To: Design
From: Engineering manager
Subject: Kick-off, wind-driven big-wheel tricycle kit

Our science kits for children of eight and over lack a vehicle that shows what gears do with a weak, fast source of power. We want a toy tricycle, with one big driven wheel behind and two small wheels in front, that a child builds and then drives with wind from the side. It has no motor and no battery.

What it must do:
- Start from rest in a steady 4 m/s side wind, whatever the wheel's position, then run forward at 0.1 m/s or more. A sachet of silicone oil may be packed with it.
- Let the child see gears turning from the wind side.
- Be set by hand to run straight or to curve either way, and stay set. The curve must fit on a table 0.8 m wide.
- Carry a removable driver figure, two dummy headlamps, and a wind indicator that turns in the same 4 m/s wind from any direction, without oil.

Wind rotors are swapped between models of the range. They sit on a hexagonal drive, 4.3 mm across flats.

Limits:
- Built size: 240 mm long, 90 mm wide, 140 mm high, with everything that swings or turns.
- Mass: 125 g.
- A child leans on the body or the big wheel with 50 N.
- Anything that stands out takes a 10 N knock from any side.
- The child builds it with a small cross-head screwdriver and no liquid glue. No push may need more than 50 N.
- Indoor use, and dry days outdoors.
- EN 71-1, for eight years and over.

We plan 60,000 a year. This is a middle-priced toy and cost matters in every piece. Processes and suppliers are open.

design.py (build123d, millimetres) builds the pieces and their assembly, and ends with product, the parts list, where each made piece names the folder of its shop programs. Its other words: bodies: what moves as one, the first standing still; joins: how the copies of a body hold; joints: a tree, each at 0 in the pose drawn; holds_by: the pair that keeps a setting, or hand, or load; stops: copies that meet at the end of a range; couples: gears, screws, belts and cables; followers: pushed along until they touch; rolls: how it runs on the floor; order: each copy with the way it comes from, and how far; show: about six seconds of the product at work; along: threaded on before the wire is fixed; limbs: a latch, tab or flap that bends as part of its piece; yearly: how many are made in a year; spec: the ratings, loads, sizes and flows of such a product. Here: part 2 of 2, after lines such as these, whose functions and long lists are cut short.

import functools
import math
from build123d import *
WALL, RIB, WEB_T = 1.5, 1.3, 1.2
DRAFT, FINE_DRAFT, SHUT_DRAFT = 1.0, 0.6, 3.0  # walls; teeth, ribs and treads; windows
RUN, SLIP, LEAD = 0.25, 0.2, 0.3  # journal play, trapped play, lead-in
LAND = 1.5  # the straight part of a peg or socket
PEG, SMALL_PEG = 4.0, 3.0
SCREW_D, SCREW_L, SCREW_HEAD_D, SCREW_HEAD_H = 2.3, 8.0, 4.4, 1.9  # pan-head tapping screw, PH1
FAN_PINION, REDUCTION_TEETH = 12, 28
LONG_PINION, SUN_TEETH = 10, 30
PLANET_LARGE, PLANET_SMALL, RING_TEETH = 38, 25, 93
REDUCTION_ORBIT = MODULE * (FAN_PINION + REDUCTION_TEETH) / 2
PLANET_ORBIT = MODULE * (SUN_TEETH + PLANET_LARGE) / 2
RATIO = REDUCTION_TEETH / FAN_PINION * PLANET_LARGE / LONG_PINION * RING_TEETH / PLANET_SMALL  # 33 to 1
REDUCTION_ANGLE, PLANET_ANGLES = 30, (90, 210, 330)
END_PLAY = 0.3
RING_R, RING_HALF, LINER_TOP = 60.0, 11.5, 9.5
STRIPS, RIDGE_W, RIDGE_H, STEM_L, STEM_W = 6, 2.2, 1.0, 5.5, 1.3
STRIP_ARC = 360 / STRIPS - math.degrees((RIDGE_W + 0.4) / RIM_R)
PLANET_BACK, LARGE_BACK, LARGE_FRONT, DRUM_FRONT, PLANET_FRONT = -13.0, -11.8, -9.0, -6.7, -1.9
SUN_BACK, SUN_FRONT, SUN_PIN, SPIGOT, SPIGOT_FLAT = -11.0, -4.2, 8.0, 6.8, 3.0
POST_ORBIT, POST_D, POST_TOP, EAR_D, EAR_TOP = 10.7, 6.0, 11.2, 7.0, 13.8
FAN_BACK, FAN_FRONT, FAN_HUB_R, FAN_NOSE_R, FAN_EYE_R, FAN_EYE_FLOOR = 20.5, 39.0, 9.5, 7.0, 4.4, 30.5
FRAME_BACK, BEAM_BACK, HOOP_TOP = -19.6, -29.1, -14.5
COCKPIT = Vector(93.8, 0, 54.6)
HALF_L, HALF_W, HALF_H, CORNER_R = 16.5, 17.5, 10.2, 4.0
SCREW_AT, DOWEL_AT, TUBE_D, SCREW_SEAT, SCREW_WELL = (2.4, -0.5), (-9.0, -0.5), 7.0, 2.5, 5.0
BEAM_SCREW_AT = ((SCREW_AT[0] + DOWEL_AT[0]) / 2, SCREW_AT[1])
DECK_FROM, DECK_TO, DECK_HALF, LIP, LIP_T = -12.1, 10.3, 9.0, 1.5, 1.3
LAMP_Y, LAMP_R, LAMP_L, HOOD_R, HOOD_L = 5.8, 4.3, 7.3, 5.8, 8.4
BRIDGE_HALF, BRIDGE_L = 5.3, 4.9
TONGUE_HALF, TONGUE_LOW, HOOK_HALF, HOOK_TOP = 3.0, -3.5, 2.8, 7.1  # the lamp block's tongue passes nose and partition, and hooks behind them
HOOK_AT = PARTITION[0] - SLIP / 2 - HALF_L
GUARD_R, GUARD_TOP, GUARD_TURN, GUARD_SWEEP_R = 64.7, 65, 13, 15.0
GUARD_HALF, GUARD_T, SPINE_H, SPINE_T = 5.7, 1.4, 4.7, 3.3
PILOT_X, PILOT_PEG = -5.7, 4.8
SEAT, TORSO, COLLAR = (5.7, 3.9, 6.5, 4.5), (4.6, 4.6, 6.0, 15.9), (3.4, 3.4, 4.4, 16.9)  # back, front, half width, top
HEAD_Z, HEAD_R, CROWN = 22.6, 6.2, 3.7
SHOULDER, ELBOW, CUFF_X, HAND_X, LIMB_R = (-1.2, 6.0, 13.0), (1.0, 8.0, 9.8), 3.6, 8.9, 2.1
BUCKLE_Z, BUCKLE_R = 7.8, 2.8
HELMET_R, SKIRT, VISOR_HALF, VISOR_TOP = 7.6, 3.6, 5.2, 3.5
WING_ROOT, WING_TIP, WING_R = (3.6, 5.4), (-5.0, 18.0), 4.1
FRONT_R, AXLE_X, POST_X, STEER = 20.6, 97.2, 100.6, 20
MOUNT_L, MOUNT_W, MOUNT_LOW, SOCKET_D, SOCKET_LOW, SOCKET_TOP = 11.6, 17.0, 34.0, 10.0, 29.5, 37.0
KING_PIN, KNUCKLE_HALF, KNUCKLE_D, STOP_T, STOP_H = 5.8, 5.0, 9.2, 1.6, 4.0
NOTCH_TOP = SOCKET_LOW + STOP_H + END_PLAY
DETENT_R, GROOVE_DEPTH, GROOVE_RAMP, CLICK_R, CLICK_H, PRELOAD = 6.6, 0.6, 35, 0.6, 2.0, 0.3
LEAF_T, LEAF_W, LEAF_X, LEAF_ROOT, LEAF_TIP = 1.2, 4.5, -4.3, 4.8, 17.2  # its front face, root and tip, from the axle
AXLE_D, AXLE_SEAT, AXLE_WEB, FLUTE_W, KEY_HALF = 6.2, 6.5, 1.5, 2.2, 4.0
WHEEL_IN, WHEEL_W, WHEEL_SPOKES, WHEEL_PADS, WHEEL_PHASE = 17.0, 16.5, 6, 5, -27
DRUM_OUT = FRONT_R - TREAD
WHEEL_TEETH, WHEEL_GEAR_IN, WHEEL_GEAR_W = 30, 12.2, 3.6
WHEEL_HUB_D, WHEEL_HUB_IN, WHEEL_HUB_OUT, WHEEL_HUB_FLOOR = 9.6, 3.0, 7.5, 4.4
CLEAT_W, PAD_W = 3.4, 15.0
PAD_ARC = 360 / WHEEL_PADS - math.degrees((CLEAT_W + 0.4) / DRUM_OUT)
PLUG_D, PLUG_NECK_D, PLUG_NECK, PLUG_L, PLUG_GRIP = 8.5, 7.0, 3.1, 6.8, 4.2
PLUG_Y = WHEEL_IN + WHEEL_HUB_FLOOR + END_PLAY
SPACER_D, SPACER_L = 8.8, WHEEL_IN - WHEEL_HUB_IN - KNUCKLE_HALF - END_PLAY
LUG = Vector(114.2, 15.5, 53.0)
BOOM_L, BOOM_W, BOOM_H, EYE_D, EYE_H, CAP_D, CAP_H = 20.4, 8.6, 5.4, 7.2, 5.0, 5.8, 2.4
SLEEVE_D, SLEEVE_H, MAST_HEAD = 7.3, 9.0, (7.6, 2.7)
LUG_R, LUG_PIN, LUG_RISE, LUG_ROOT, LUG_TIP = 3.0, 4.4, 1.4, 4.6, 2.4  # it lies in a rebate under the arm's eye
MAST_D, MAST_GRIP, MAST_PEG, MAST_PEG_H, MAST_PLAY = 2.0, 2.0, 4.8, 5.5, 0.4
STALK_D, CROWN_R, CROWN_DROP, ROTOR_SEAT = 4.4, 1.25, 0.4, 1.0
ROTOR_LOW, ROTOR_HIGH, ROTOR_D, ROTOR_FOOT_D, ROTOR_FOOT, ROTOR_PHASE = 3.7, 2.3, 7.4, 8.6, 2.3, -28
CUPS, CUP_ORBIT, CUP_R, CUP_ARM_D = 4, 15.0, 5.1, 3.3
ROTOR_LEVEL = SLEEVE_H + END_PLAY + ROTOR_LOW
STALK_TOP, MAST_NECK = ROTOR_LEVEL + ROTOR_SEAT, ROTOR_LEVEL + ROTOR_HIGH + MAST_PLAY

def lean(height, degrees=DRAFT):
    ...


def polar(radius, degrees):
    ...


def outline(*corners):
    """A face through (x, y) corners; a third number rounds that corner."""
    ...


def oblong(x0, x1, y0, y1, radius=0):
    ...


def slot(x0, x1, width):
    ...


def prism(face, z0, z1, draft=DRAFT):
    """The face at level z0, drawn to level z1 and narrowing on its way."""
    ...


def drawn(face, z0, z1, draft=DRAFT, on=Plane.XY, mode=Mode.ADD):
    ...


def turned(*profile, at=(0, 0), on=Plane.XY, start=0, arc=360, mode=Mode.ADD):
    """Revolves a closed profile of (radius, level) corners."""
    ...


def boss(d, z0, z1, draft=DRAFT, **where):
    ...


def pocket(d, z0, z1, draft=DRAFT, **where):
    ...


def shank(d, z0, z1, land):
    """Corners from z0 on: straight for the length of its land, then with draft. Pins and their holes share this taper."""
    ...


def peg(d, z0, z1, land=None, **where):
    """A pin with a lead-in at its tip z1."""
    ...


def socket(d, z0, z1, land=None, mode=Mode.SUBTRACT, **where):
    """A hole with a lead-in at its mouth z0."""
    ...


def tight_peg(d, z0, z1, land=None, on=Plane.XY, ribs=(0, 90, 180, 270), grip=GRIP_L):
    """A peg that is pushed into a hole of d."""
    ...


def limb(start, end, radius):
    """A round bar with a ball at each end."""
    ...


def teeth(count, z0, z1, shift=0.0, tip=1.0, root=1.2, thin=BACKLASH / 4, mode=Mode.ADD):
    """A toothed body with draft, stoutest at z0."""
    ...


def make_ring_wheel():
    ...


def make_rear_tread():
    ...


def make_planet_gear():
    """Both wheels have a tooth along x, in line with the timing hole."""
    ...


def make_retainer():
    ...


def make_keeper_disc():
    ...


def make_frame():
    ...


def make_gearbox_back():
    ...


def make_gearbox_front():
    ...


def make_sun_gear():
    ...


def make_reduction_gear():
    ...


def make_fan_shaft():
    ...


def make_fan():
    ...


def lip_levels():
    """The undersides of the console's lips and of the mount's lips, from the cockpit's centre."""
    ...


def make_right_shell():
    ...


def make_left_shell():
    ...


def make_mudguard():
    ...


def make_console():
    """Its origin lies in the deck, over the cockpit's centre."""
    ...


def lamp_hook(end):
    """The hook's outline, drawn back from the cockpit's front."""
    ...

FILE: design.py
def make_lamp_block():
    """Its origin lies in the middle of the cockpit's front."""
    back, top_z = HOOK_AT - RIB, BRIDGE_HALF + lean(HOOK_AT, FINE_DRAFT)
    lug = LUG - COCKPIT - Vector(HALF_L, 0, 0)
    ahead = Plane.YZ
    with BuildPart() as block:
        boss(2 * HOOD_R, 0, HOOD_L, at=(-LAMP_Y, 0), on=ahead)
        drawn(outline((4.8, -7), (12, -7), (12, 7), (HOOD_L, 7), (HOOD_L, 3.2, 3), (5.6, -0.8, 3)), -1, 14, 0, Plane.XZ, Mode.SUBTRACT)
        pocket(2 * LAMP_R + 0.6, HOOD_L, 4.6, at=(-LAMP_Y, 0), on=ahead)
        turned((0, 4), (LAMP_R + 0.4, 4), (LAMP_R + 0.35, 5.2), (2.6, 6.5, 3), (0, 6.5), at=(-LAMP_Y, 0), on=ahead)
        turned((0, 0), (LAMP_R + 0.1, 0), (LAMP_R - 0.05, LAMP_L, 1.0), (0, LAMP_L), at=(LAMP_Y, 0), on=ahead)
        drawn(oblong(-3.5, LAMP_Y + 1, -BRIDGE_HALF, BRIDGE_HALF, 0.5), 0, BRIDGE_L, on=ahead)
        drawn(oblong(-TONGUE_HALF, TONGUE_HALF, TONGUE_LOW, BRIDGE_HALF), 0, back, FINE_DRAFT, ahead)
        with BuildPart():
            add(lamp_hook(back))
            drawn(outline((1, BRIDGE_HALF), (0, BRIDGE_HALF), (HOOK_AT, top_z), (HOOK_AT, HOOK_TOP + 1), (1, HOOK_TOP + 1)), -LAMP_Y, LAMP_Y, 0, Plane.XZ, Mode.SUBTRACT)
        with BuildPart():
            top, front = lug.Z + LUG_RISE, lug.X + LUG_R
            drawn(outline((0, LAMP_Y), (front, LAMP_Y), (front, lug.Y + LUG_R, LUG_R), (0, lug.Y + LUG_R + 0.1)), top - LUG_ROOT, top + 1, 0)
            drawn(outline((0, top + 0.04), (front, top - 0.04), (front, top - LUG_TIP), (0, top - LUG_ROOT)), 0, -20, 0, Plane.XZ, Mode.INTERSECT)
        with Locations((lug.X, lug.Y)):
            tight_peg(LUG_PIN, top - 0.05, lug.Z + EYE_H - END_PLAY)
            tight_peg(SMALL_PEG, lug.Z + EYE_H - END_PLAY, lug.Z + EYE_H + CAP_H - 1)
        pocket(6.4, 0, 3.8, at=(-LAMP_Y - 0.6, 0), on=ahead)
        pocket(5.4, 0, LAMP_L - WALL, at=(LAMP_Y, 0), on=ahead)
        drawn(oblong(WEB_T - TONGUE_HALF, TONGUE_HALF - WEB_T, TONGUE_LOW + WEB_T, BRIDGE_HALF - WEB_T), back, BRIDGE_L - WALL, FINE_DRAFT, ahead, Mode.SUBTRACT)
    return block.part


def make_pilot():
    ahead = Plane.YZ
    with BuildPart() as head:
        add(Pos(0, 0, HEAD_Z) * Rot(0, 90, 0) * Solid.make_sphere(HEAD_R))
        for end in (HEAD_R + 1, -HEAD_R - 1):  # flat under the helmet
            drawn(oblong(-HEAD_R, HEAD_R, HEAD_Z + CROWN, HEAD_Z + 2 * HEAD_R), 0, end, -DRAFT, ahead, Mode.SUBTRACT)
    with BuildPart() as pilot:
        low = 0
        for back, front, half, top in (SEAT, TORSO, COLLAR):
            for end in (front, -back):
                drawn(oblong(-half, half, low, top, 0.5), 0, end, on=ahead)
            low = top - 1.2
        add(head.part)
        drawn(oblong(-2.5, 2.5, COLLAR[3] - 1, COLLAR[3] + 1), -2.5, 2.5, 0, ahead)
        for way in (1, -1):
            shoulder, elbow = (Vector(x, way * y, z) for x, y, z in (SHOULDER, ELBOW))
            limb(shoulder, elbow, LIMB_R + 0.5)
            turned((0, elbow.X), (LIMB_R + 0.1, elbow.X), (LIMB_R - 0.05, HAND_X + LIMB_R, LIMB_R - 0.2), (0, HAND_X + LIMB_R), at=(elbow.Y, elbow.Z), on=ahead)
            boss(2 * LIMB_R + 0.9, elbow.X + 0.2, CUFF_X, at=(elbow.Y, elbow.Z), on=ahead)
            pocket(1.9, HEAD_R, HEAD_R - 1.5, at=(way * 2.9, HEAD_Z - 0.2), on=ahead)
            drawn(outline((way * 1.0, HEAD_Z + 1.0), (way * 3.9, HEAD_Z + 1.7), (way * 3.9, HEAD_Z + 2.5), (way * 1.0, HEAD_Z + 1.8)), 3, HEAD_R - 0.7, 0, ahead)
        drawn(oblong(-1.1, 1.1, TORSO[3] - 3.6, TORSO[3] - 0.6), TORSO[1], TORSO[1] + 0.8, 0, ahead)
        drawn(oblong(-0.5, 0.5, BUCKLE_Z, TORSO[3] - 3), TORSO[1], TORSO[1] + 0.4, 0, ahead)
        boss(2 * BUCKLE_R, TORSO[1], TORSO[1] + 0.7, at=(0, BUCKLE_Z), on=ahead)
        pocket(2 * BUCKLE_R - 1.8, TORSO[1] + 0.7, TORSO[1] + 0.2, at=(0, BUCKLE_Z), on=ahead)
        tight_peg(PILOT_PEG, 0.1, -4.5)
        tight_peg(SMALL_PEG, HEAD_Z + CROWN - 0.05, HEAD_Z + CROWN + 2.7)
        drawn(oblong(WALL - TORSO[2], TORSO[2] - WALL, WALL, TORSO[3] - WALL, 0.6), -SEAT[0], TORSO[1] - WALL, on=ahead, mode=Mode.SUBTRACT)
        drawn(oblong(-4.2, 4.2, HEAD_Z - 3.3, HEAD_Z + CROWN - 1.3, 2), -HEAD_R, 3.2, on=ahead, mode=Mode.SUBTRACT)
    return pilot.part


def visor(grow=0.0):
    """The helmet's face opening, seen from the front."""
    half, top = VISOR_HALF + grow, VISOR_TOP + grow
    return outline((-half - 0.2, -SKIRT - 1), (half + 0.2, -SKIRT - 1), (half - 0.1, top, 3.4 + grow), (0.1 - half, top, 3.4 + grow))


def make_helmet():
    """Its origin is the middle of the head."""

    def dome(radius, skirt_lean):
        with BuildPart() as solid:
            with BuildSketch(Plane.XZ):
                with BuildLine():
                    CenterArc((0, 0), radius, 0, 90)
                    Polyline((0, radius), (0, -SKIRT), (radius + skirt_lean, -SKIRT), (radius, 0))
                make_face()
            revolve(axis=Axis.Z)
        return Rot(0, 0, 180) * solid.part

    def leaf(start, end, radius):
        with BuildPart() as solid:
            with BuildSketch():
                with BuildLine():
                    Spline((start, 0), (start + 0.1 * (end - start), 0.65 * radius), (start + 0.4 * (end - start), radius), (start + 0.75 * (end - start), 0.72 * radius), (end, 0))
                    Line((end, 0), (start, 0))
                make_face()
            revolve(axis=Axis((0, 0, 0), (-1, 0, 0)), revolution_arc=180)
        return solid.part

    span = Vector(*WING_TIP) - Vector(*WING_ROOT)
    wings = [Pos(WING_ROOT[0], way * WING_ROOT[1]) * Rot(0, 0, way * math.degrees(math.atan2(span.Y, span.X))) for way in (1, -1)]
    with BuildPart() as rim:
        add(dome(HELMET_R + 0.5, -0.15))
        drawn(visor(1.1), 1.5, 10, 0, Plane.YZ, Mode.INTERSECT)
    with BuildPart() as crest:
        boss(2 * HELMET_R + 1.2, -1.2, 1.2, 0, on=Plane.XZ)
        drawn(oblong(-6, 5, -2, 2), 3, 10, 0, mode=Mode.INTERSECT)
    with BuildPart() as helmet:
        with Locations(*wings):
            add(leaf(0, span.length, WING_R))
            add(leaf(3.6, span.length - 1.8, WING_R - 1.3), mode=Mode.SUBTRACT)
        add(dome(HELMET_R, -0.15))
        add(rim.part)
        add(crest.part)
        with Locations((-0.4, 4.4), (-0.4, -4.4)):
            turned((0, 4), (2.0, 4), (1.8, HELMET_R - 0.3, 0.4), (0, HELMET_R - 0.3))
            pocket(1.6, HELMET_R, HELMET_R - 1.2, 0)
        add(dome(HEAD_R + 0.15, 0.07), mode=Mode.SUBTRACT)
        drawn(visor(), 0, 10, 0, Plane.YZ, Mode.SUBTRACT)
        drawn(outline((2.2, -SKIRT - 1), (10, -SKIRT - 1), (10, 0), (6.2, 0)), -9, 9, 0, Plane.XZ, Mode.SUBTRACT)
        boss(SMALL_PEG + 2.4, HEAD_R + 0.3, CROWN + 0.1)
        socket(SMALL_PEG, CROWN + 0.1, CROWN + 3)
    return helmet.part


# ---- Front post and wheels
def stop_lug():
    return oblong(0, SOCKET_D / 2 + 1, -STOP_T / 2, STOP_T / 2)


def make_post_mount():
    """Its origin lies on the floor, on the post's axis."""
    lip = COCKPIT.Z + lip_levels()[1]
    top = lip + LIP_T
    with BuildPart() as mount:
        drawn(oblong(-MOUNT_L / 2, MOUNT_L / 2, -MOUNT_W / 2, MOUNT_W / 2), top, MOUNT_LOW)
        fillet(mount.faces().sort_by(Axis.Z)[0].edges().filter_by(Axis.X), 3.0)
        fillet([e for e in mount.edges() if abs(e.center().X) > MOUNT_L / 2 - 1 and e.center().Z < top - 1], 0.8)
        drawn(oblong(-MOUNT_L / 2 + 0.3, MOUNT_L / 2 - 1.3, -MOUNT_W / 2 - LIP, MOUNT_W / 2 + LIP), top, lip, 0)
        turned((0, MOUNT_LOW), (DETENT_R, MOUNT_LOW), (DETENT_R + lean(top - MOUNT_LOW, FINE_DRAFT), top), (0, top), start=180 - 2 * STEER, arc=4 * STEER)
        drawn(oblong(1.2 - MOUNT_L / 2, MOUNT_L / 2 - 1.2, WALL - MOUNT_W / 2, MOUNT_W / 2 - WALL, 0.8), top, MOUNT_LOW + 2.2, mode=Mode.SUBTRACT)
        boss(SOCKET_D, MOUNT_LOW, SOCKET_LOW)
        boss(KING_PIN + 2.4, MOUNT_LOW + 2, SOCKET_TOP)
        socket(KING_PIN + RUN, SOCKET_LOW, NOTCH_TOP)
        pocket(KING_PIN + RUN + 2 * lean(SOCKET_TOP - NOTCH_TOP, FINE_DRAFT), SOCKET_TOP, NOTCH_TOP, FINE_DRAFT)
        for angle in range(-STEER, STEER + 1, STEER // 2):  # the knuckle's lug swings in this notch
            add(Rot(0, 0, angle) * prism(stop_lug(), SOCKET_LOW, NOTCH_TOP, 0), mode=Mode.SUBTRACT)
        spread = (GROOVE_DEPTH + 0.2) / math.tan(math.radians(GROOVE_RAMP))
        with PolarLocations(DETENT_R, 3, 180 - STEER, 3 * STEER):
            drawn(outline((-GROOVE_DEPTH, 0), (0.2, -spread), (0.2, spread)), MOUNT_LOW, FRONT_R + LEAF_TIP + 1, FINE_DRAFT, mode=Mode.SUBTRACT)
    return mount.part


def make_knuckle():
    """Its origin lies on the axle, with x forward and y up."""
    trail, seat, top = POST_X - AXLE_X, SOCKET_LOW - FRONT_R, SOCKET_TOP + END_PLAY - FRONT_R
    upright = Plane((trail, 0, 0), x_dir=(0, 0, 1), z_dir=(0, 1, 0))
    with BuildPart() as knuckle:
        for way in (1, -1):
            boss(KNUCKLE_D, 0, way * KNUCKLE_HALF)
            drawn(outline((-2.5, 0), (KNUCKLE_D / 2 - 0.3, 0), (trail + 3.8, 3.5, 2), (trail + 3.8, seat), (trail - 4.2, seat), (-2.5, 4.5)), 0, way * 3.6, FINE_DRAFT)
            drawn(outline((0.8, 5.4), (trail + 0.8, 4.0), (trail + 2.2, 4.8), (trail + 2.2, seat - WALL), (0.8, seat - WALL)), way * 3.6, way * WALL / 2, mode=Mode.SUBTRACT)
        click = trail - DETENT_R + GROOVE_DEPTH - CLICK_R * (1 / math.cos(math.radians(GROOVE_RAMP)) - 1) + PRELOAD
        leaf = outline((-3.6, -1.5), (0, LEAF_ROOT - 0.8), (LEAF_X, LEAF_ROOT - 0.8, 0.8), (LEAF_X, LEAF_TIP), (LEAF_X - LEAF_T, LEAF_TIP), (LEAF_X - LEAF_T, 1))
        for way in (1, -1):
            drawn(leaf, 0, way * LEAF_W / 2, FINE_DRAFT)
        with BuildPart():  # the leaf's nose, with a lead-in at its top
            drawn(slot(LEAF_X - 0.4, click - CLICK_R, 2 * CLICK_R), LEAF_TIP - CLICK_H, LEAF_TIP, 0, Plane((0, 0, 0), x_dir=(1, 0, 0), z_dir=(0, 1, 0)))
            drawn(outline((click - 0.8, LEAF_TIP), (click + 0.2, LEAF_TIP - 1), (click + 0.2, LEAF_TIP)), -1, 1, 0, mode=Mode.SUBTRACT)
        boss(KING_PIN, seat - WALL / 2, top, 0, on=upright)
        tight_peg(PEG, top, top + PLUG_GRIP, on=upright)
        drawn(oblong(trail, trail + SOCKET_D / 2, seat - 1.5, seat + STOP_H), -STOP_T / 2, STOP_T / 2, 0)
        for way in (1, -1):
            turned((0, 0), (AXLE_SEAT / 2, 0), (AXLE_SEAT / 2, way * LAND), (AXLE_SEAT / 2 + 0.05, way * (KNUCKLE_HALF - LEAD)), (AXLE_SEAT / 2 + LEAD, way * KNUCKLE_HALF),
                   (0, way * KNUCKLE_HALF), mode=Mode.SUBTRACT)
        with PolarLocations(0, 2):  # keys that stand the axle's web upright
            for way in (1, -1):
                drawn(oblong(PEG / 2 + 0.4, AXLE_SEAT / 2 + 0.5, 0.25 - FLUTE_W / 2, FLUTE_W / 2 - 0.25), 0, way * KEY_HALF)
    return knuckle.part


def make_front_axle():
    """Fluted fore and aft, so that it cools evenly. A rib across the flutes stops on the knuckle's keys, which leaves both wheels their end play."""
    with BuildPart() as axle:
        for way in (1, -1):
            peg(AXLE_D, 0, way * PLUG_Y)
            tight_peg(AXLE_SEAT, 0, way * KNUCKLE_HALF, ribs=())
        with PolarLocations(0, 2):
            for span in ((-PLUG_Y - 1, KEY_HALF), (KEY_HALF + RIB, PLUG_Y + 1)):  # the rib stands between them
                drawn(oblong(-FLUTE_W / 2, FLUTE_W / 2, *span), AXLE_SEAT / 2 + 0.1, PEG / 2 + 0.1, on=Plane.YZ, mode=Mode.SUBTRACT)
            for span in ((2 - PLUG_Y, KEY_HALF - 0.1), (KEY_HALF + RIB + 0.1, PLUG_Y - 2)):
                drawn(oblong(0.1 - FLUTE_W / 2, FLUTE_W / 2 - 0.1, *span), PEG / 2 + 0.1, AXLE_WEB / 2, on=Plane.YZ, mode=Mode.SUBTRACT)
        for way in (1, -1):
            tight_peg(PEG, way * PLUG_Y, way * (PLUG_Y + PLUG_GRIP))
    return axle.part


def make_axle_spacer():
    with BuildPart() as spacer:
        boss(SPACER_D, 0, SPACER_L)
        socket(AXLE_D + RUN + 0.2, 0, SPACER_L, 0)
    return spacer.part


def make_front_wheel():
    """Its origin lies in its inner face."""
    side, inner = lean(WHEEL_W, FINE_DRAFT), DRUM_OUT - WALL
    with BuildPart() as spokes:
        with PolarLocations(0, WHEEL_SPOKES):
            drawn(oblong(WHEEL_HUB_D / 2 - 1, inner + 0.6, -RIB / 2, RIB / 2), 0, WHEEL_W - 0.3, FINE_DRAFT)
        turned((0, WHEEL_HUB_OUT - 0.4), (WHEEL_HUB_D / 2, WHEEL_HUB_OUT - 0.4), (14.2, 11.0), (14.6, WHEEL_W), (0, WHEEL_W), mode=Mode.SUBTRACT)
    with BuildPart() as wheel:
        teeth(WHEEL_TEETH, 0, -WHEEL_GEAR_W)  # nothing meshes with them on the trike
        pocket(2 * WHEEL_GEAR_IN + 2 * lean(WHEEL_GEAR_W), -WHEEL_GEAR_W, 0)
        turned((WHEEL_GEAR_IN, 0), (DRUM_OUT + 0.03, 0), (DRUM_OUT + 0.03 - side, WHEEL_W, 0.4), (inner + side, WHEEL_W), (inner, WEB_T), (WHEEL_GEAR_IN + 0.1, WEB_T))
        add(spokes.part)
        boss(WHEEL_HUB_D, 0, WHEEL_HUB_OUT)
        boss(SPACER_D, 0, -WHEEL_HUB_IN)
        with PolarLocations(0, WHEEL_PADS):
            drawn(oblong(DRUM_OUT - 1, DRUM_OUT + 0.9, -CLEAT_W / 2, CLEAT_W / 2), 0, WHEEL_W - 0.4, FINE_DRAFT)
        pocket(PLUG_NECK_D + 0.5, WHEEL_HUB_OUT, WHEEL_HUB_FLOOR)
        socket(AXLE_D + RUN + 2 * lean(WHEEL_HUB_IN + WHEEL_HUB_FLOOR, FINE_DRAFT), -WHEEL_HUB_IN, WHEEL_HUB_FLOOR, 0)
    return wheel.part


def make_front_tread():
    with BuildPart() as pad:
        turned((DRUM_OUT, -PAD_W / 2), (FRONT_R, -PAD_W / 2), (FRONT_R, PAD_W / 2), (DRUM_OUT, PAD_W / 2), arc=PAD_ARC)
    return pad.part


def make_hub_plug():
    with BuildPart() as plug:
        turned((0, 0), (PLUG_NECK_D / 2 - 0.05, 0), (PLUG_NECK_D / 2, PLUG_NECK + END_PLAY), (PLUG_D / 2, PLUG_NECK + END_PLAY),
               (PLUG_D / 2 - 0.05, PLUG_L - 0.6), (PLUG_D / 2 - 0.65, PLUG_L), (0, PLUG_L))
        socket(PEG, 0, PLUG_GRIP)
        socket(PEG + 0.3, PLUG_L, PLUG_GRIP)
    return plug.part


# ---- Anemometer
def arm_rebate():
    return prism(oblong(-EYE_D, LUG_R + 0.5, -EYE_D, EYE_D), 0, LUG_RISE, SHUT_DRAFT)


def make_anemometer_arm():
    with BuildPart() as arm:
        drawn(oblong(EYE_D / 2 - 0.6, BOOM_L + BOOM_W / 2, -BOOM_W / 2, BOOM_W / 2, BOOM_W / 2 - 0.6), 0, BOOM_H)
        fillet(arm.faces().sort_by(Axis.Z)[-1].edges(), 0.4)
        boss(EYE_D, 0, EYE_H)
        drawn(oblong(0, EYE_D, -2.4, 2.4), 0, EYE_H - 0.3)
        drawn(oblong(EYE_D / 2 + WALL, BOOM_L + BOOM_W / 2 - WEB_T, WEB_T - BOOM_W / 2, BOOM_W / 2 - WEB_T, 2.5), 0, BOOM_H - WALL, mode=Mode.SUBTRACT)
        add(arm_rebate(), mode=Mode.SUBTRACT)
        socket(LUG_PIN, LUG_RISE, EYE_H)
        with Locations((BOOM_L, 0)):
            tight_peg(MAST_PEG, BOOM_H, BOOM_H + MAST_PEG_H, LAND)
            pocket(MAST_PEG - 2 * RIB, BOOM_H - WALL, BOOM_H + MAST_PEG_H - RIB)
    return arm.part


def make_arm_cap():
    with BuildPart() as cap:
        turned((0, 0), (CAP_D / 2, 0), (CAP_D / 2, CAP_H, 0.3), (0, CAP_H))
        pocket(SMALL_PEG, 0, CAP_H - 0.9, 0)
    return cap.part


def make_mast_sleeve():
    with BuildPart() as sleeve:
        boss(SLEEVE_D, 0, SLEEVE_H, FINE_DRAFT)
        turned((0, SLEEVE_H), (STALK_D / 2, SLEEVE_H), (STALK_D / 2 - lean(STALK_TOP - SLEEVE_H), STALK_TOP - CROWN_DROP), (CROWN_R, STALK_TOP), (0, STALK_TOP))
        socket(MAST_PEG, 0, SLEEVE_H - WEB_T, LAND)
        turned((0, STALK_TOP), (MAST_D / 2, STALK_TOP), *shank(MAST_D, STALK_TOP, SLEEVE_H, MAST_GRIP), (0, SLEEVE_H), mode=Mode.SUBTRACT)
    return sleeve.part


def make_mast_pin():
    """Its origin lies in the arm's top face. It bottoms in the sleeve, which leaves the rotor its play."""
    d, height = MAST_HEAD
    with BuildPart() as pin:
        turned((0, MAST_NECK), (d / 2, MAST_NECK), (d / 2 - 0.05, MAST_NECK + height, 0.7), (0, MAST_NECK + height))
        boss(MAST_D, MAST_NECK, STALK_TOP, FINE_DRAFT)
        tight_peg(MAST_D, STALK_TOP, SLEEVE_H, MAST_GRIP, ribs=(0, 180), grip=MAST_GRIP)
        socket(2.4, MAST_NECK + height, MAST_NECK + RIB, 0)
    return pin.part


def make_anemometer_rotor():
    with BuildPart() as cup:  # the hollow is open below, so that the mould leaves it
        add(Pos(CUP_ORBIT, -0.5, 0) * Rot(90, 0, 0) * Solid.make_sphere(CUP_R))
        drawn(outline((-6, -6), (0.55, -6), (0.4, 0), (-2.2, 0), (-2.1, 6), (-6, 6)), 5, 25, 0, Plane.YZ, Mode.SUBTRACT)
        with BuildPart(mode=Mode.SUBTRACT):
            boss(2 * CUP_R - 2.6, -1, 3, 0, at=(CUP_ORBIT, 0), on=Plane.XZ)
            drawn(outline((-6, -6), (0.55, -6), (0.25, 6), (-6, 6)), 5, 25, 0, Plane.YZ, Mode.INTERSECT)
        boss(CUP_ARM_D, 2, CUP_ORBIT - CUP_R + 1.1, 0, on=Plane.YZ)
        peg(2.2, CUP_ORBIT + CUP_R - 1.1, CUP_ORBIT + CUP_R + 0.9, on=Plane.YZ)
        drawn(outline((3, 0), (6.4, 0), (6.4, -0.5), (ROTOR_FOOT_D / 2, -ROTOR_FOOT - 0.3), (3, -ROTOR_FOOT - 0.3)), 0.1 - CUP_ARM_D / 2, CUP_ARM_D / 2 - 0.1, 0, Plane.XZ)
    with BuildPart() as rotor:
        turned((0, -ROTOR_LOW), (ROTOR_FOOT_D / 2 - 0.05, -ROTOR_LOW, 0.5), (ROTOR_FOOT_D / 2, -ROTOR_FOOT), (ROTOR_D / 2 + 0.1, -ROTOR_FOOT), (ROTOR_D / 2, ROTOR_HIGH), (0, ROTOR_HIGH))
        with PolarLocations(0, CUPS):
            add(cup.part)
        socket(STALK_D + 2 * END_PLAY, -ROTOR_LOW, ROTOR_SEAT, 0)
        socket(MAST_D + RUN, ROTOR_HIGH, ROTOR_SEAT)
    return rotor.part


def make_screw():
    with BuildPart() as screw:
        turned((0, -SCREW_L), (0.25, -SCREW_L), (SCREW_D / 2, 1.85 - SCREW_L), (SCREW_D / 2, 0), (SCREW_HEAD_D / 2, 0), (SCREW_HEAD_D / 2, 1.1), (1.45, SCREW_HEAD_H), (0, SCREW_HEAD_H))
        with PolarLocations(0, 2, angular_range=180):
            drawn(oblong(-1.2, 1.2, -0.25, 0.25), SCREW_HEAD_H, 0.8, 0, mode=Mode.SUBTRACT)
    return screw.part


# ---- Places
def in_wheel(angle=0.0, orbit=0.0, bearing=0.0, level=0.0):
    """A piece of the big wheel, orbit from its centre toward bearing, turned by angle."""
    x, z = polar(orbit, bearing)
    return Location((x, -level, RING_R + z), (90, 0, angle))


def meshed(angle, count, bearing, mate):
    """The angle of a gear of mate teeth that lies toward bearing from one of count teeth."""
    return bearing + 180 + 180 / mate - (angle - bearing) * count / mate


def on_axle(way, y, angle=0.0):
    """A piece on the front axle, its z pointing outward; way is -1 on the right."""
    return Location((AXLE_X, way * y, FRONT_R), (-90 * way, 0, -way * angle))


PLANET_TURN = PLANET_ANGLES[0] + 180  # each timing hole points to the sun
SUN_TURN = meshed(PLANET_TURN, PLANET_LARGE, PLANET_ANGLES[0] + 180, SUN_TEETH)
REDUCTION_TURN = meshed(SUN_TURN, SUN_TEETH, REDUCTION_ANGLE, LONG_PINION)
FAN_TURN = meshed(REDUCTION_TURN, REDUCTION_TEETH, REDUCTION_ANGLE + 180, FAN_PINION) % (360 / FAN_PINION) + 360 / FAN_PINION
SHELLS = Location(COCKPIT, (90, 0, 0))
DECK = COCKPIT + Vector(0, 0, HALF_H)
MAST = LUG + Vector(BOOM_L, 0, BOOM_H)
ROTOR = MAST + Vector(0, 0, ROTOR_LEVEL)

if __name__ == "__main__":
    rear_tread, planet, retainer, screw = make_rear_tread(), make_planet_gear(), make_retainer(), make_screw()
    wheel, front_tread, plug, spacer = make_front_wheel(), make_front_tread(), make_hub_plug(), make_axle_spacer()
    assembly = Compound(children=[
        in_wheel() * make_frame(),  # Frame-1
        in_wheel() * make_ring_wheel(),  # Ring wheel-1
        *[in_wheel((k + 0.5) * 360 / STRIPS - STRIP_ARC / 2) * rear_tread for k in range(STRIPS)],  # Rear tread
        *[in_wheel(PLANET_TURN + a - PLANET_ANGLES[0], PLANET_ORBIT, a) * planet for a in PLANET_ANGLES],  # Planet gear
        in_wheel(PLANET_ANGLES[0], PLANET_ORBIT, PLANET_ANGLES[0]) * make_keeper_disc(),  # Keeper disc-1
        *[in_wheel(a, PLANET_ORBIT, a) * retainer for a in PLANET_ANGLES[1:]],  # Retainer
        in_wheel(SUN_TURN) * make_sun_gear(),  # Sun gear-1
        in_wheel(REDUCTION_ANGLE) * make_gearbox_back(),  # Gearbox back-1
        in_wheel(REDUCTION_ANGLE) * make_gearbox_front(),  # Gearbox front-1
        in_wheel(REDUCTION_TURN, REDUCTION_ORBIT, REDUCTION_ANGLE) * make_reduction_gear(),  # Reduction gear-1
        in_wheel(FAN_TURN) * make_fan_shaft(),  # Fan shaft-1
        in_wheel(FAN_TURN) * make_fan(),  # Fan-1
        in_wheel(0, POST_ORBIT, REDUCTION_ANGLE + 90, EAR_TOP) * screw,  # Screw-1
        SHELLS * make_left_shell(),  # Left shell-1
        SHELLS * make_right_shell(),  # Right shell-1
        SHELLS * Location((*SCREW_AT, SCREW_SEAT)) * screw,  # Screw-2
        SHELLS * Location((*BEAM_SCREW_AT, FRAME_BACK - WALL), (180, 0, 0)) * screw,  # Screw-3
        in_wheel() * make_mudguard(),  # Mudguard-1
        Location(DECK) * make_console(),  # Console-1
        Location(COCKPIT + Vector(HALF_L, 0, 0)) * make_lamp_block(),  # Lamp block-1
        Location(DECK + Vector(PILOT_X, 0, 0)) * make_pilot(),  # Pilot-1
        Location(DECK + Vector(PILOT_X, 0, HEAD_Z)) * make_helmet(),  # Helmet-1
        Location((POST_X, 0, 0)) * make_post_mount(),  # Post mount-1
        on_axle(-1, 0) * make_knuckle(),  # Knuckle-1
        on_axle(-1, 0) * make_front_axle(),  # Front axle-1
        *[on_axle(way, KNUCKLE_HALF) * spacer for way in (-1, 1)],  # Axle spacer
        *[on_axle(way, WHEEL_IN, WHEEL_PHASE) * wheel for way in (-1, 1)],  # Front wheel
        *[on_axle(way, WHEEL_IN + WHEEL_W / 2, WHEEL_PHASE) * Rot(0, 0, (k + 0.5) * 360 / WHEEL_PADS - PAD_ARC / 2) * front_tread for way in (-1, 1) for k in range(WHEEL_PADS)],  # Front tread
        *[on_axle(way, PLUG_Y) * plug for way in (-1, 1)],  # Hub plug
        Location((POST_X, 0, SOCKET_TOP + END_PLAY)) * plug,  # Hub plug-3
        Location(LUG) * make_anemometer_arm(),  # Anemometer arm-1
        Location(LUG + Vector(0, 0, EYE_H)) * make_arm_cap(),  # Arm cap-1
        Location(MAST) * make_mast_sleeve(),  # Mast sleeve-1
        Location(MAST) * make_mast_pin(),  # Mast pin-1
        Location(ROTOR, (0, 0, ROTOR_PHASE)) * make_anemometer_rotor(),  # Anemometer rotor-1
    ])

WHITE, GREY, BLUE = "#ececec plastic", "#b4b4b4 plastic", "#1489e6 plastic"
MOULDINGS = {WHITE: ["Frame", "Ring wheel", "Planet gear", "Keeper disc", "Fan shaft", "Front axle", "Axle spacer", "Hub plug", "Arm cap", "Mast pin", "Anemometer rotor"],
             GREY: ["Sun gear", "Gearbox back", "Gearbox front", "Lamp block", "Pilot", "Helmet", "Knuckle", "Anemometer arm"],
             BLUE: ["Retainer", "Reduction gear", "Left shell", "Right shell", "Mudguard", "Console", "Post mount", "Front wheel", "Mast sleeve"]}
REAR_TREADS = [f"Rear tread-{k + 1}" for k in range(STRIPS)]
RIGHT_TREADS, LEFT_TREADS = ([f"Front tread-{first + k}" for k in range(WHEEL_PADS)] for first in (1, WHEEL_PADS + 1))
HAND, KNOCK = 50, 10  # newtons: a child leans on it, or knocks what stands out
RIGHT, LEFT, UP, DOWN, AHEAD = [0, -1, 0], [0, 1, 0], [0, 0, 1], [0, 0, -1], [1, 0, 0]


def gear_hinge(name, orbit=0.0, bearing=0.0, level=0.0):
    return {"name": name, "type": "hinge", "on": "frame", "moves": name, "at": list(in_wheel(0, orbit, bearing, level).position), "axis": LEFT}


def put(copies, way, travel=40):
    return {"put": copies if isinstance(copies, list) else [copies], "from": way, "travel": travel}


def stuck_on(treads, start, way=1):
    """Each tread goes on along its own radius."""
    middles = [polar(1, start + way * (k + 0.5) * 360 / len(treads)) for k in range(len(treads))]
    return [put(tread, [x, 0, z], 25) for tread, (x, z) in zip(treads, middles)]


product = {
    "name": "WindBots big-wheel tricycle, wind-powered toy kit",
    "yearly": 60000,

    "pieces": {
        **{name: {"folder": name.lower().replace(" ", "_"), "material": "ABS", "finish": finish} for finish, names in MOULDINGS.items() for name in names},
        "Fan": {"folder": "fan", "material": "PC", "finish": "clear #f56a0a plastic"},
        "Rear tread": {"folder": "rear_tread", "material": "foam", "finish": "black rubber"},  # self-adhesive EVA
        "Front tread": {"folder": "front_tread", "material": "foam", "finish": "black rubber"},
        "Screw": {"bought": f"TAPPING {SCREW_D}x{SCREW_L:g}"},
    },
    "bodies": {
        "frame": ["Frame-1"],
        "fan": ["Fan shaft-1", "Fan-1"],
        "reduction gear": ["Reduction gear-1"],
        "sun gear": ["Sun gear-1"],
        **{f"planet {k}": [f"Planet gear-{k}"] for k in (1, 2, 3)},
        "ring wheel": ["Ring wheel-1", *REAR_TREADS],
        # The spacers lie loose on the axle and are counted with it
        "front post": ["Knuckle-1", "Front axle-1", "Axle spacer-1", "Axle spacer-2", "Hub plug-1", "Hub plug-2", "Hub plug-3"],
        "right wheel": ["Front wheel-1", *RIGHT_TREADS],
        "left wheel": ["Front wheel-2", *LEFT_TREADS],
        "anemometer": ["Anemometer rotor-1"],
    },
    "joins": [
        # The treads are stickers: the glue is their own backing.
        *[[tread, wheel, "glue"] for wheel, treads in (("Ring wheel-1", REAR_TREADS), ("Front wheel-1", RIGHT_TREADS), ("Front wheel-2", LEFT_TREADS)) for tread in treads],
        # Push fits hold by their crush ribs; the axle has none, for it is keyed and shut in both ways.
        # Console, lamp block and post mount are shut in between the shells.
        *[[copy, "Frame-1", "press"] for copy in ("Retainer-1", "Retainer-2", "Keeper disc-1", "Gearbox back-1", "Left shell-1")],
        ["Gearbox front-1", "Gearbox back-1", "press"], ["Fan-1", "Fan shaft-1", "press"], ["Mudguard-1", "Left shell-1", "press"],
        ["Pilot-1", "Console-1", "press"], ["Helmet-1", "Pilot-1", "press"],
        ["Front axle-1", "Knuckle-1", "press"], ["Hub plug-1", "Front axle-1", "press"], ["Hub plug-2", "Front axle-1", "press"], ["Hub plug-3", "Knuckle-1", "press"],
        ["Anemometer arm-1", "Lamp block-1", "press"], ["Arm cap-1", "Lamp block-1", "press"], ["Mast sleeve-1", "Anemometer arm-1", "press"], ["Mast pin-1", "Mast sleeve-1", "press"],
    ],
    "joints": [
        gear_hinge("fan", level=POST_TOP),
        gear_hinge("reduction gear", REDUCTION_ORBIT, REDUCTION_ANGLE),
        gear_hinge("sun gear", level=SUN_FRONT),
        *[gear_hinge(f"planet {k}", PLANET_ORBIT, a, LARGE_FRONT) for k, a in enumerate(PLANET_ANGLES, 1)],
        gear_hinge("ring wheel"),  # it has no axle: its track rolls on the planets' drums, between their large wheels and the retainers
        {"name": "front post", "type": "hinge", "on": "frame", "moves": "front post", "at": [POST_X, 0, MOUNT_LOW], "axis": UP, "range": [-STEER, STEER], "holds_by": ["Knuckle-1", "Post mount-1"]},
        *[{"name": name, "type": "hinge", "on": "front post", "moves": name, "at": [AXLE_X, way * WHEEL_IN, FRONT_R], "axis": LEFT} for name, way in (("right wheel", -1), ("left wheel", 1))],
        {"name": "anemometer", "type": "hinge", "on": "frame", "moves": "anemometer", "at": list(ROTOR), "axis": UP},
    ],
    "limbs": [{"name": "click", "of": "Knuckle-1", "box": [[2 * LEAF_X, LEAF_ROOT, -LEAF_W], [LEAF_X + 1.9, LEAF_TIP + 1, LEAF_W]],
               "at": [AXLE_X + LEAF_X - LEAF_T / 2, 0, FRONT_R + LEAF_ROOT], "axis": RIGHT, "range": [0, 4.5]}],
    "followers": [{"joint": "click", "between": ["click", "Post mount-1"], "toward": -1}],
    "stops": [{"joint": "front post", "at": end, "between": ["Knuckle-1", "Post mount-1"]} for end in (-STEER, STEER)],
    "couples": [
        {"follows": "reduction gear", "drive": "fan", "ratio": -FAN_PINION / REDUCTION_TEETH, "between": ["Reduction gear-1", "Fan shaft-1"]},
        {"follows": "sun gear", "drive": "reduction gear", "ratio": -LONG_PINION / SUN_TEETH, "between": ["Sun gear-1", "Reduction gear-1"]},
        *[{"follows": f"planet {k}", "drive": "sun gear", "ratio": -SUN_TEETH / PLANET_LARGE, "between": [f"Planet gear-{k}", "Sun gear-1"]} for k in (1, 2, 3)],
        {"follows": "ring wheel", "drive": "planet 3", "ratio": PLANET_SMALL / RING_TEETH, "between": ["Ring wheel-1", "Planet gear-3"]},
    ],
    "rolls": {"along": AHEAD, "wheels": [["ring wheel", *REAR_TREADS], ["right wheel", *RIGHT_TREADS], ["left wheel", *LEFT_TREADS]], "driven_by": "ring wheel"},
    "order": [
        put("Left shell-1", UP),
        {"group": "post", "steps": [put("Post mount-1", UP), put("Knuckle-1", DOWN), put("Hub plug-3", UP)]},
        put("@post", RIGHT), put("Mudguard-1", RIGHT), put("Console-1", RIGHT), put("Lamp block-1", RIGHT),
        put("Right shell-1", RIGHT), put("Screw-2", RIGHT), put("Frame-1", LEFT), put("Screw-3", LEFT),
        # From here on each journal, drum and mesh gets a swab of the kit's silicone oil as it goes on.
        # The axle is pushed in to its stop, and is backed at its right plug while the left one goes on.
        put("Front axle-1", RIGHT, 70), put("Axle spacer-1", RIGHT), put("Axle spacer-2", LEFT),
        {"group": "right wheel", "steps": [put("Front wheel-1", UP), *stuck_on(RIGHT_TREADS, WHEEL_PHASE)]},
        {"group": "left wheel", "steps": [put("Front wheel-2", UP), *stuck_on(LEFT_TREADS, WHEEL_PHASE, -1)]},
        put("@right wheel", RIGHT), put("@left wheel", LEFT), put("Hub plug-1", RIGHT), put("Hub plug-2", LEFT),
        put("Anemometer arm-1", UP), put("Arm cap-1", UP), put("Mast sleeve-1", UP), put("Anemometer rotor-1", UP), put("Mast pin-1", UP),
        # Each planet is turned until its timing hole lies over the frame's; a 1.5 mm pin keeps it there until sun and ring are in.
        put(["Planet gear-1", "Planet gear-2", "Planet gear-3"], RIGHT, 60), put("Sun gear-1", RIGHT, 60), put("Gearbox back-1", RIGHT, 60),
        {"group": "ring", "steps": [put("Ring wheel-1", UP), *stuck_on(REAR_TREADS, 0)]},
        put("@ring", RIGHT, 60), put(["Retainer-1", "Retainer-2", "Keeper disc-1"], RIGHT),
        put("Fan shaft-1", RIGHT), put("Reduction gear-1", RIGHT, 60), put("Gearbox front-1", RIGHT), put("Screw-1", RIGHT),
        {"group": "pilot", "steps": [put("Pilot-1", UP), put("Helmet-1", UP)]},
        put("@pilot", UP, 60), put("Fan-1", RIGHT),
    ],
    "show": [
        {"move": {"front post": STEER, "anemometer": 180}, "seconds": 0.6},
        {"move": {"front post": -STEER, "anemometer": 450}, "seconds": 0.8},
        {"move": {"front post": 0, "anemometer": 630}, "seconds": 0.6},
        {"move": {"fan": -RATIO * 180, "anemometer": 2070}, "seconds": 4.5, "steady": True},
    ],
    "spec": {"grams": 95, "use": "toy", "loads": [
        *[{"on": copy, "newtons": HAND, "way": DOWN} for copy in ("Console-1", "Ring wheel-1")],
        {"on": "Anemometer arm-1", "newtons": KNOCK, "way": DOWN, "at": list(MAST)},
        {"on": "Fan-1", "newtons": KNOCK, "way": DOWN, "at": list(in_wheel(level=FAN_FRONT).position)},
        {"on": "Mudguard-1", "newtons": KNOCK, "way": UP, "at": list(in_wheel(0, GUARD_R + GUARD_T, GUARD_TOP - 1).position)},
        {"on": "Pilot-1", "newtons": KNOCK, "way": AHEAD, "at": list(DECK + Vector(PILOT_X, 0, HEAD_Z))},
    ]},
}
